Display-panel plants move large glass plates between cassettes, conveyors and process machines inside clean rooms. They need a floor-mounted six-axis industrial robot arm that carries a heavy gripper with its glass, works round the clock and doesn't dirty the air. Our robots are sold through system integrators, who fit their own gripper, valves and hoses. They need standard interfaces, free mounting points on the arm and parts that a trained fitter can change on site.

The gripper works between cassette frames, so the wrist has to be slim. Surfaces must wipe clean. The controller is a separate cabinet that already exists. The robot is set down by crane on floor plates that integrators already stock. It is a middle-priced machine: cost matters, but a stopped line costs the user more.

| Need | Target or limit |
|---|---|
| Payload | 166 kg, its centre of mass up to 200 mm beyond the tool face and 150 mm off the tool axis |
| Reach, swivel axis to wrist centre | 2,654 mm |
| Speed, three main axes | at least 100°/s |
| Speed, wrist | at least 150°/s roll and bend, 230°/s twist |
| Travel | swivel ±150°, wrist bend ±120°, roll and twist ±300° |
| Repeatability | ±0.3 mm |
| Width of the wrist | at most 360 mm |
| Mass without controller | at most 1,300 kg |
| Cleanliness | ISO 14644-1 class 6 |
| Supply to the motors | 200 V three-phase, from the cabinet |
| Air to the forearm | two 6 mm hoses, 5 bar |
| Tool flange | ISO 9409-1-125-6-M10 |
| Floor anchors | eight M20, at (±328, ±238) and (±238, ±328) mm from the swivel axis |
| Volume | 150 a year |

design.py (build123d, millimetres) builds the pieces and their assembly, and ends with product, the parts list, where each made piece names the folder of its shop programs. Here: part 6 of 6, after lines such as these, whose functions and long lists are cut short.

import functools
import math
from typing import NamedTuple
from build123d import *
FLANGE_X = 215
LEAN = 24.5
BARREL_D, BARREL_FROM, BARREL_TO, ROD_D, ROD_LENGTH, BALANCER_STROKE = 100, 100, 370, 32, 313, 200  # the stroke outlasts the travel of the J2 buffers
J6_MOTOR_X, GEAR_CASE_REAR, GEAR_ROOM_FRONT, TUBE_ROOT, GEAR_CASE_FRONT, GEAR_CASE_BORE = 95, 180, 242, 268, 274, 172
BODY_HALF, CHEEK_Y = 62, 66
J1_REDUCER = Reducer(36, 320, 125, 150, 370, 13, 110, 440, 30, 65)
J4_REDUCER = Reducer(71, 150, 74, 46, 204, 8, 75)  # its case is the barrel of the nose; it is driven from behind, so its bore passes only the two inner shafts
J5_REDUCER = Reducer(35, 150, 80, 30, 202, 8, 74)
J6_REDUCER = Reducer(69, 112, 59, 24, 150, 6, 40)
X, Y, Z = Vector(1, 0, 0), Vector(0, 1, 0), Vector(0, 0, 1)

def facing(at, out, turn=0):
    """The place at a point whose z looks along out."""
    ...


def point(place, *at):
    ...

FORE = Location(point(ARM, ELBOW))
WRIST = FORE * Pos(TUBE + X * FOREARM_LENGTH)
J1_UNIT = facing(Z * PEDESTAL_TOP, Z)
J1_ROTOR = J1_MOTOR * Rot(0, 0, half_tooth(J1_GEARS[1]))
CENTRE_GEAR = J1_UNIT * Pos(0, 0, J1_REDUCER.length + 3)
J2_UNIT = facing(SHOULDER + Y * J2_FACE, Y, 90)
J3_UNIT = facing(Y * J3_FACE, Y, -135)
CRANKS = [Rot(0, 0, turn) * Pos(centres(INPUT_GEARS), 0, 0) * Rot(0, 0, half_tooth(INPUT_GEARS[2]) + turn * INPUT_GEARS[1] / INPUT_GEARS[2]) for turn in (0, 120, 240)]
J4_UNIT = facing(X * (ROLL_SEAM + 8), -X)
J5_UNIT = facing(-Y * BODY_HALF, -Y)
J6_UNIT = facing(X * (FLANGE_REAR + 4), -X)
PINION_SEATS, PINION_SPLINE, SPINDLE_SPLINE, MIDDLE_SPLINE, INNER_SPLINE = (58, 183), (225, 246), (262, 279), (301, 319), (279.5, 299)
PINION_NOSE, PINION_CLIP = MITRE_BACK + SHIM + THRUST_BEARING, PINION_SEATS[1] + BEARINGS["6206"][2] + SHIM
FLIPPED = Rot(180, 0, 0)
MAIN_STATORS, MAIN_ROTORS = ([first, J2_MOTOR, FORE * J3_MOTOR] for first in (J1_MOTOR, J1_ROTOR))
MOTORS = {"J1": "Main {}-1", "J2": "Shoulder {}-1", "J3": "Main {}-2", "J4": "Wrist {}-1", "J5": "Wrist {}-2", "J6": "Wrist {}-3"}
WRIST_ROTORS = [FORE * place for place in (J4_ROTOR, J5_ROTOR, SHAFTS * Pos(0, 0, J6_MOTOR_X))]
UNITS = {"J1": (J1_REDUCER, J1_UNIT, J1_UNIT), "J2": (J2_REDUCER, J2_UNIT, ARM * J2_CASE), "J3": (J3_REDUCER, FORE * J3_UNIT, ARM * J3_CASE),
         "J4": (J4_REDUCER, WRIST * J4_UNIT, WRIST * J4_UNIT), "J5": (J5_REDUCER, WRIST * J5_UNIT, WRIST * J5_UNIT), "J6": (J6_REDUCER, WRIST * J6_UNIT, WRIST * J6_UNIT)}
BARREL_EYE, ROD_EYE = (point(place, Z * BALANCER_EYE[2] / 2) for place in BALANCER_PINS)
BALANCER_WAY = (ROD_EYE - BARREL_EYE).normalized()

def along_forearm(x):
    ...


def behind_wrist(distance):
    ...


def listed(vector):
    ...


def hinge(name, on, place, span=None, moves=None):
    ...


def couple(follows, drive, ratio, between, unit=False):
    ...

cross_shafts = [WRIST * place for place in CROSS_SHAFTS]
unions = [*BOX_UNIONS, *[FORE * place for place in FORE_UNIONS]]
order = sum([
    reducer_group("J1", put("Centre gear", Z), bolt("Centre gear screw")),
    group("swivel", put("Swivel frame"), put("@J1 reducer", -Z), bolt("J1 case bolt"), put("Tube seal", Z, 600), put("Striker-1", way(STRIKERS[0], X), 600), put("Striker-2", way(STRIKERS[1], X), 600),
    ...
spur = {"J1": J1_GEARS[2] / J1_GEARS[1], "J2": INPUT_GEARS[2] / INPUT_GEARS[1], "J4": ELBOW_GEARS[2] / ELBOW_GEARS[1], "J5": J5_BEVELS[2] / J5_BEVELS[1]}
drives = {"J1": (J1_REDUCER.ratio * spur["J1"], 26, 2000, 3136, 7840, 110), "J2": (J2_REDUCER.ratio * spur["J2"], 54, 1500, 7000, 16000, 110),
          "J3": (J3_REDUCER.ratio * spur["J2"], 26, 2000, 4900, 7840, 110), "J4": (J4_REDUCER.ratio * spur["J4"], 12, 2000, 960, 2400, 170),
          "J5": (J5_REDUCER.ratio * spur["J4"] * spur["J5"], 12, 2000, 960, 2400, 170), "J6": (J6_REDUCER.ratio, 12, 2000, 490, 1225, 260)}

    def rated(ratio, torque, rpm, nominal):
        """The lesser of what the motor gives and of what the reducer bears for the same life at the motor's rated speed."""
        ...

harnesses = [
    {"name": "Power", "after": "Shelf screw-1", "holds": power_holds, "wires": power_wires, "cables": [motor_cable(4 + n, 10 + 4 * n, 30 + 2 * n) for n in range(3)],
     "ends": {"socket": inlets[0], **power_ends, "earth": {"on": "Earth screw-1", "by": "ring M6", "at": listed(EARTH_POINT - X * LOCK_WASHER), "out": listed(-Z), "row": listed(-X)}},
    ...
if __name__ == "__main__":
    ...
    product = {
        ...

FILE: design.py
        "joints": [
            hinge("J1", "base", J1_UNIT, [-165, 165], "swivel"),
            hinge("J2", "swivel", J2_UNIT, [LEAN - 60, LEAN + 80], "arm"),
            hinge("J3", "arm", FORE * J3_UNIT * FLIPPED, [LEAN - 80, LEAN + 207], "forearm"),
            hinge("J4", "forearm", WRIST * J4_UNIT * FLIPPED, [-360, 360], "roll"),
            hinge("J5", "roll", WRIST * J5_UNIT * FLIPPED, [-135, 135], "bend"),
            hinge("J6", "bend", WRIST * J6_UNIT * FLIPPED, [-360, 360], "flange"),
            hinge("J1 centre", "swivel", CENTRE_GEAR), hinge("J1 rotor", "swivel", J1_ROTOR * FLIPPED),
            hinge("J2 rotor", "swivel", MAIN_ROTORS[1]), hinge("J3 rotor", "forearm", MAIN_ROTORS[2]),
            *[hinge(f"{axis} crank {k}", on, UNITS[axis][1] * place * Pos(0, 0, UNITS[axis][0].planets() / 2)) for axis, on in (("J2", "swivel"), ("J3", "forearm")) for k, place in enumerate(CRANKS, 1)],
            hinge("J4 shaft", "forearm", along_forearm(GEAR_CASE_FRONT)), hinge("J4 rotor", "forearm", WRIST_ROTORS[0]),
            hinge("J5 input", "roll", WRIST * J5_UNIT * FLIPPED), hinge("J5 shaft", "roll", behind_wrist(PINION_SEATS[1]) * FLIPPED), hinge("J5 rotor", "forearm", WRIST_ROTORS[1]),
            hinge("J6 input", "bend", WRIST * J6_UNIT * FLIPPED), hinge("front cross shaft", "bend", cross_shafts[1] * Pos(0, 0, BODY_HALF)),
            hinge("axle cross shaft", "roll", cross_shafts[0] * Pos(0, 0, BODY_HALF)), hinge("J6 shaft", "roll", behind_wrist(PINION_NOSE) * FLIPPED),
            hinge("balancer", "swivel", facing(BARREL_EYE, Y)),
            {"name": "balancer rod", "type": "slide", "on": "balancer", "moves": "balancer rod", "at": listed(BARREL_EYE + BALANCER_WAY * (BARREL_TO - 40)), "axis": listed(BALANCER_WAY)},
        ],
        "loops": [{"between": ["balancer rod", "arm"], "at": listed(ROD_EYE), "axis": listed(Y)}],
        # In the wrist each motor turns by a sum: that of J5 with J4 too, and that of J6 with J4 and J5. A couple names only the axis that it drives
        "couples": [
            couple("J1 centre", "J1", -J1_REDUCER.ratio, "J1 input, J1 carrier", True), couple("J1 rotor", "J1 centre", -spur["J1"], "J1 pinion, Centre gear"),
            *[couple(f"{axis} crank {k}", axis, UNITS[axis][0].ratio, f"{axis} crank-{k}, {axis} {part}", True) for axis, part in (("J2", "case"), ("J3", "carrier")) for k in (1, 2, 3)],
            couple("J2 rotor", "J2 crank 1", -spur["J2"], "J2 input gear-1, J2 crank-1"), couple("J3 rotor", "J3 crank 1", -spur["J2"], "J3 input gear-1, J3 crank-1"),  # each drives all three cranks
            couple("J4 shaft", "J4", J4_REDUCER.ratio, "J4 input, J4 carrier", True), couple("J4 rotor", "J4 shaft", -spur["J4"], "Wrist pinion-1, J4 wheel"),
            couple("J5 input", "J5", -J5_REDUCER.ratio, "J5 input, J5 case", True), couple("J5 shaft", "J5 input", -spur["J5"], "Bevel pinion, Bevel wheel"),
            couple("J5 rotor", "J5 shaft", -spur["J4"], "Wrist pinion-2, J5 wheel"),
            couple("J6 input", "J6", J6_REDUCER.ratio, "J6 input, J6 carrier", True), couple("front cross shaft", "J6 input", -1, "Mitre gear-3, Mitre gear-4"),
            couple("axle cross shaft", "front cross shaft", -1, "Transfer gear-1, Transfer gear-2"), couple("J6 shaft", "axle cross shaft", 1, "Mitre gear-1, Mitre gear-2"),
        ],
        "drives": [{"joint": axis, "by": [MOTORS[axis].format(part) for part in ("stator", "rotor")], "rated": rated(*train), "peak": peak, "speed": speed, "brake": True,
                    **({"with": "J4"} if axis in ("J5", "J6") else {})} for axis, (*train, peak, speed) in drives.items()],  # the J6 motor turns with J5 as well
        "tools": [{"on": "Tool flange-1", "at": listed(point(WRIST, X * FLANGE_X)), "payload_kg": 166}],
        "harnesses": harnesses,
        "order": order,
        "show": [
            {"move": {"J1": -70, "J2": 55, "J3": 25, "J5": 60}, "seconds": 1.4},
            {"move": {"J2": 25, "J3": 35, "J5": 100}, "seconds": 0.8},
            {"move": {"J1": 100, "J4": 90, "J5": 45, "J6": 180}, "seconds": 2},
            {"move": {"J2": 65, "J3": 45, "J4": 0, "J5": 70}, "seconds": 1},
            {"move": {"J1": 0, "J2": 0, "J3": 0, "J5": 0, "J6": 0}, "seconds": 1.4},
        ],
        "stands": False,
        "mounted": ["Base-1"],
        "spec": {"grams": 1120000, "volts": 200, "mates": [["Tool flange-1", "PCD 125"]],
                 "flows": [{"of": "air", "bar": 5, "in": listed(point(unions[k], 0, 0, 15)), "out": listed(point(unions[k + 6], 0, 0, 15)), "bore": 3} for k in (0, 1)]},
    }
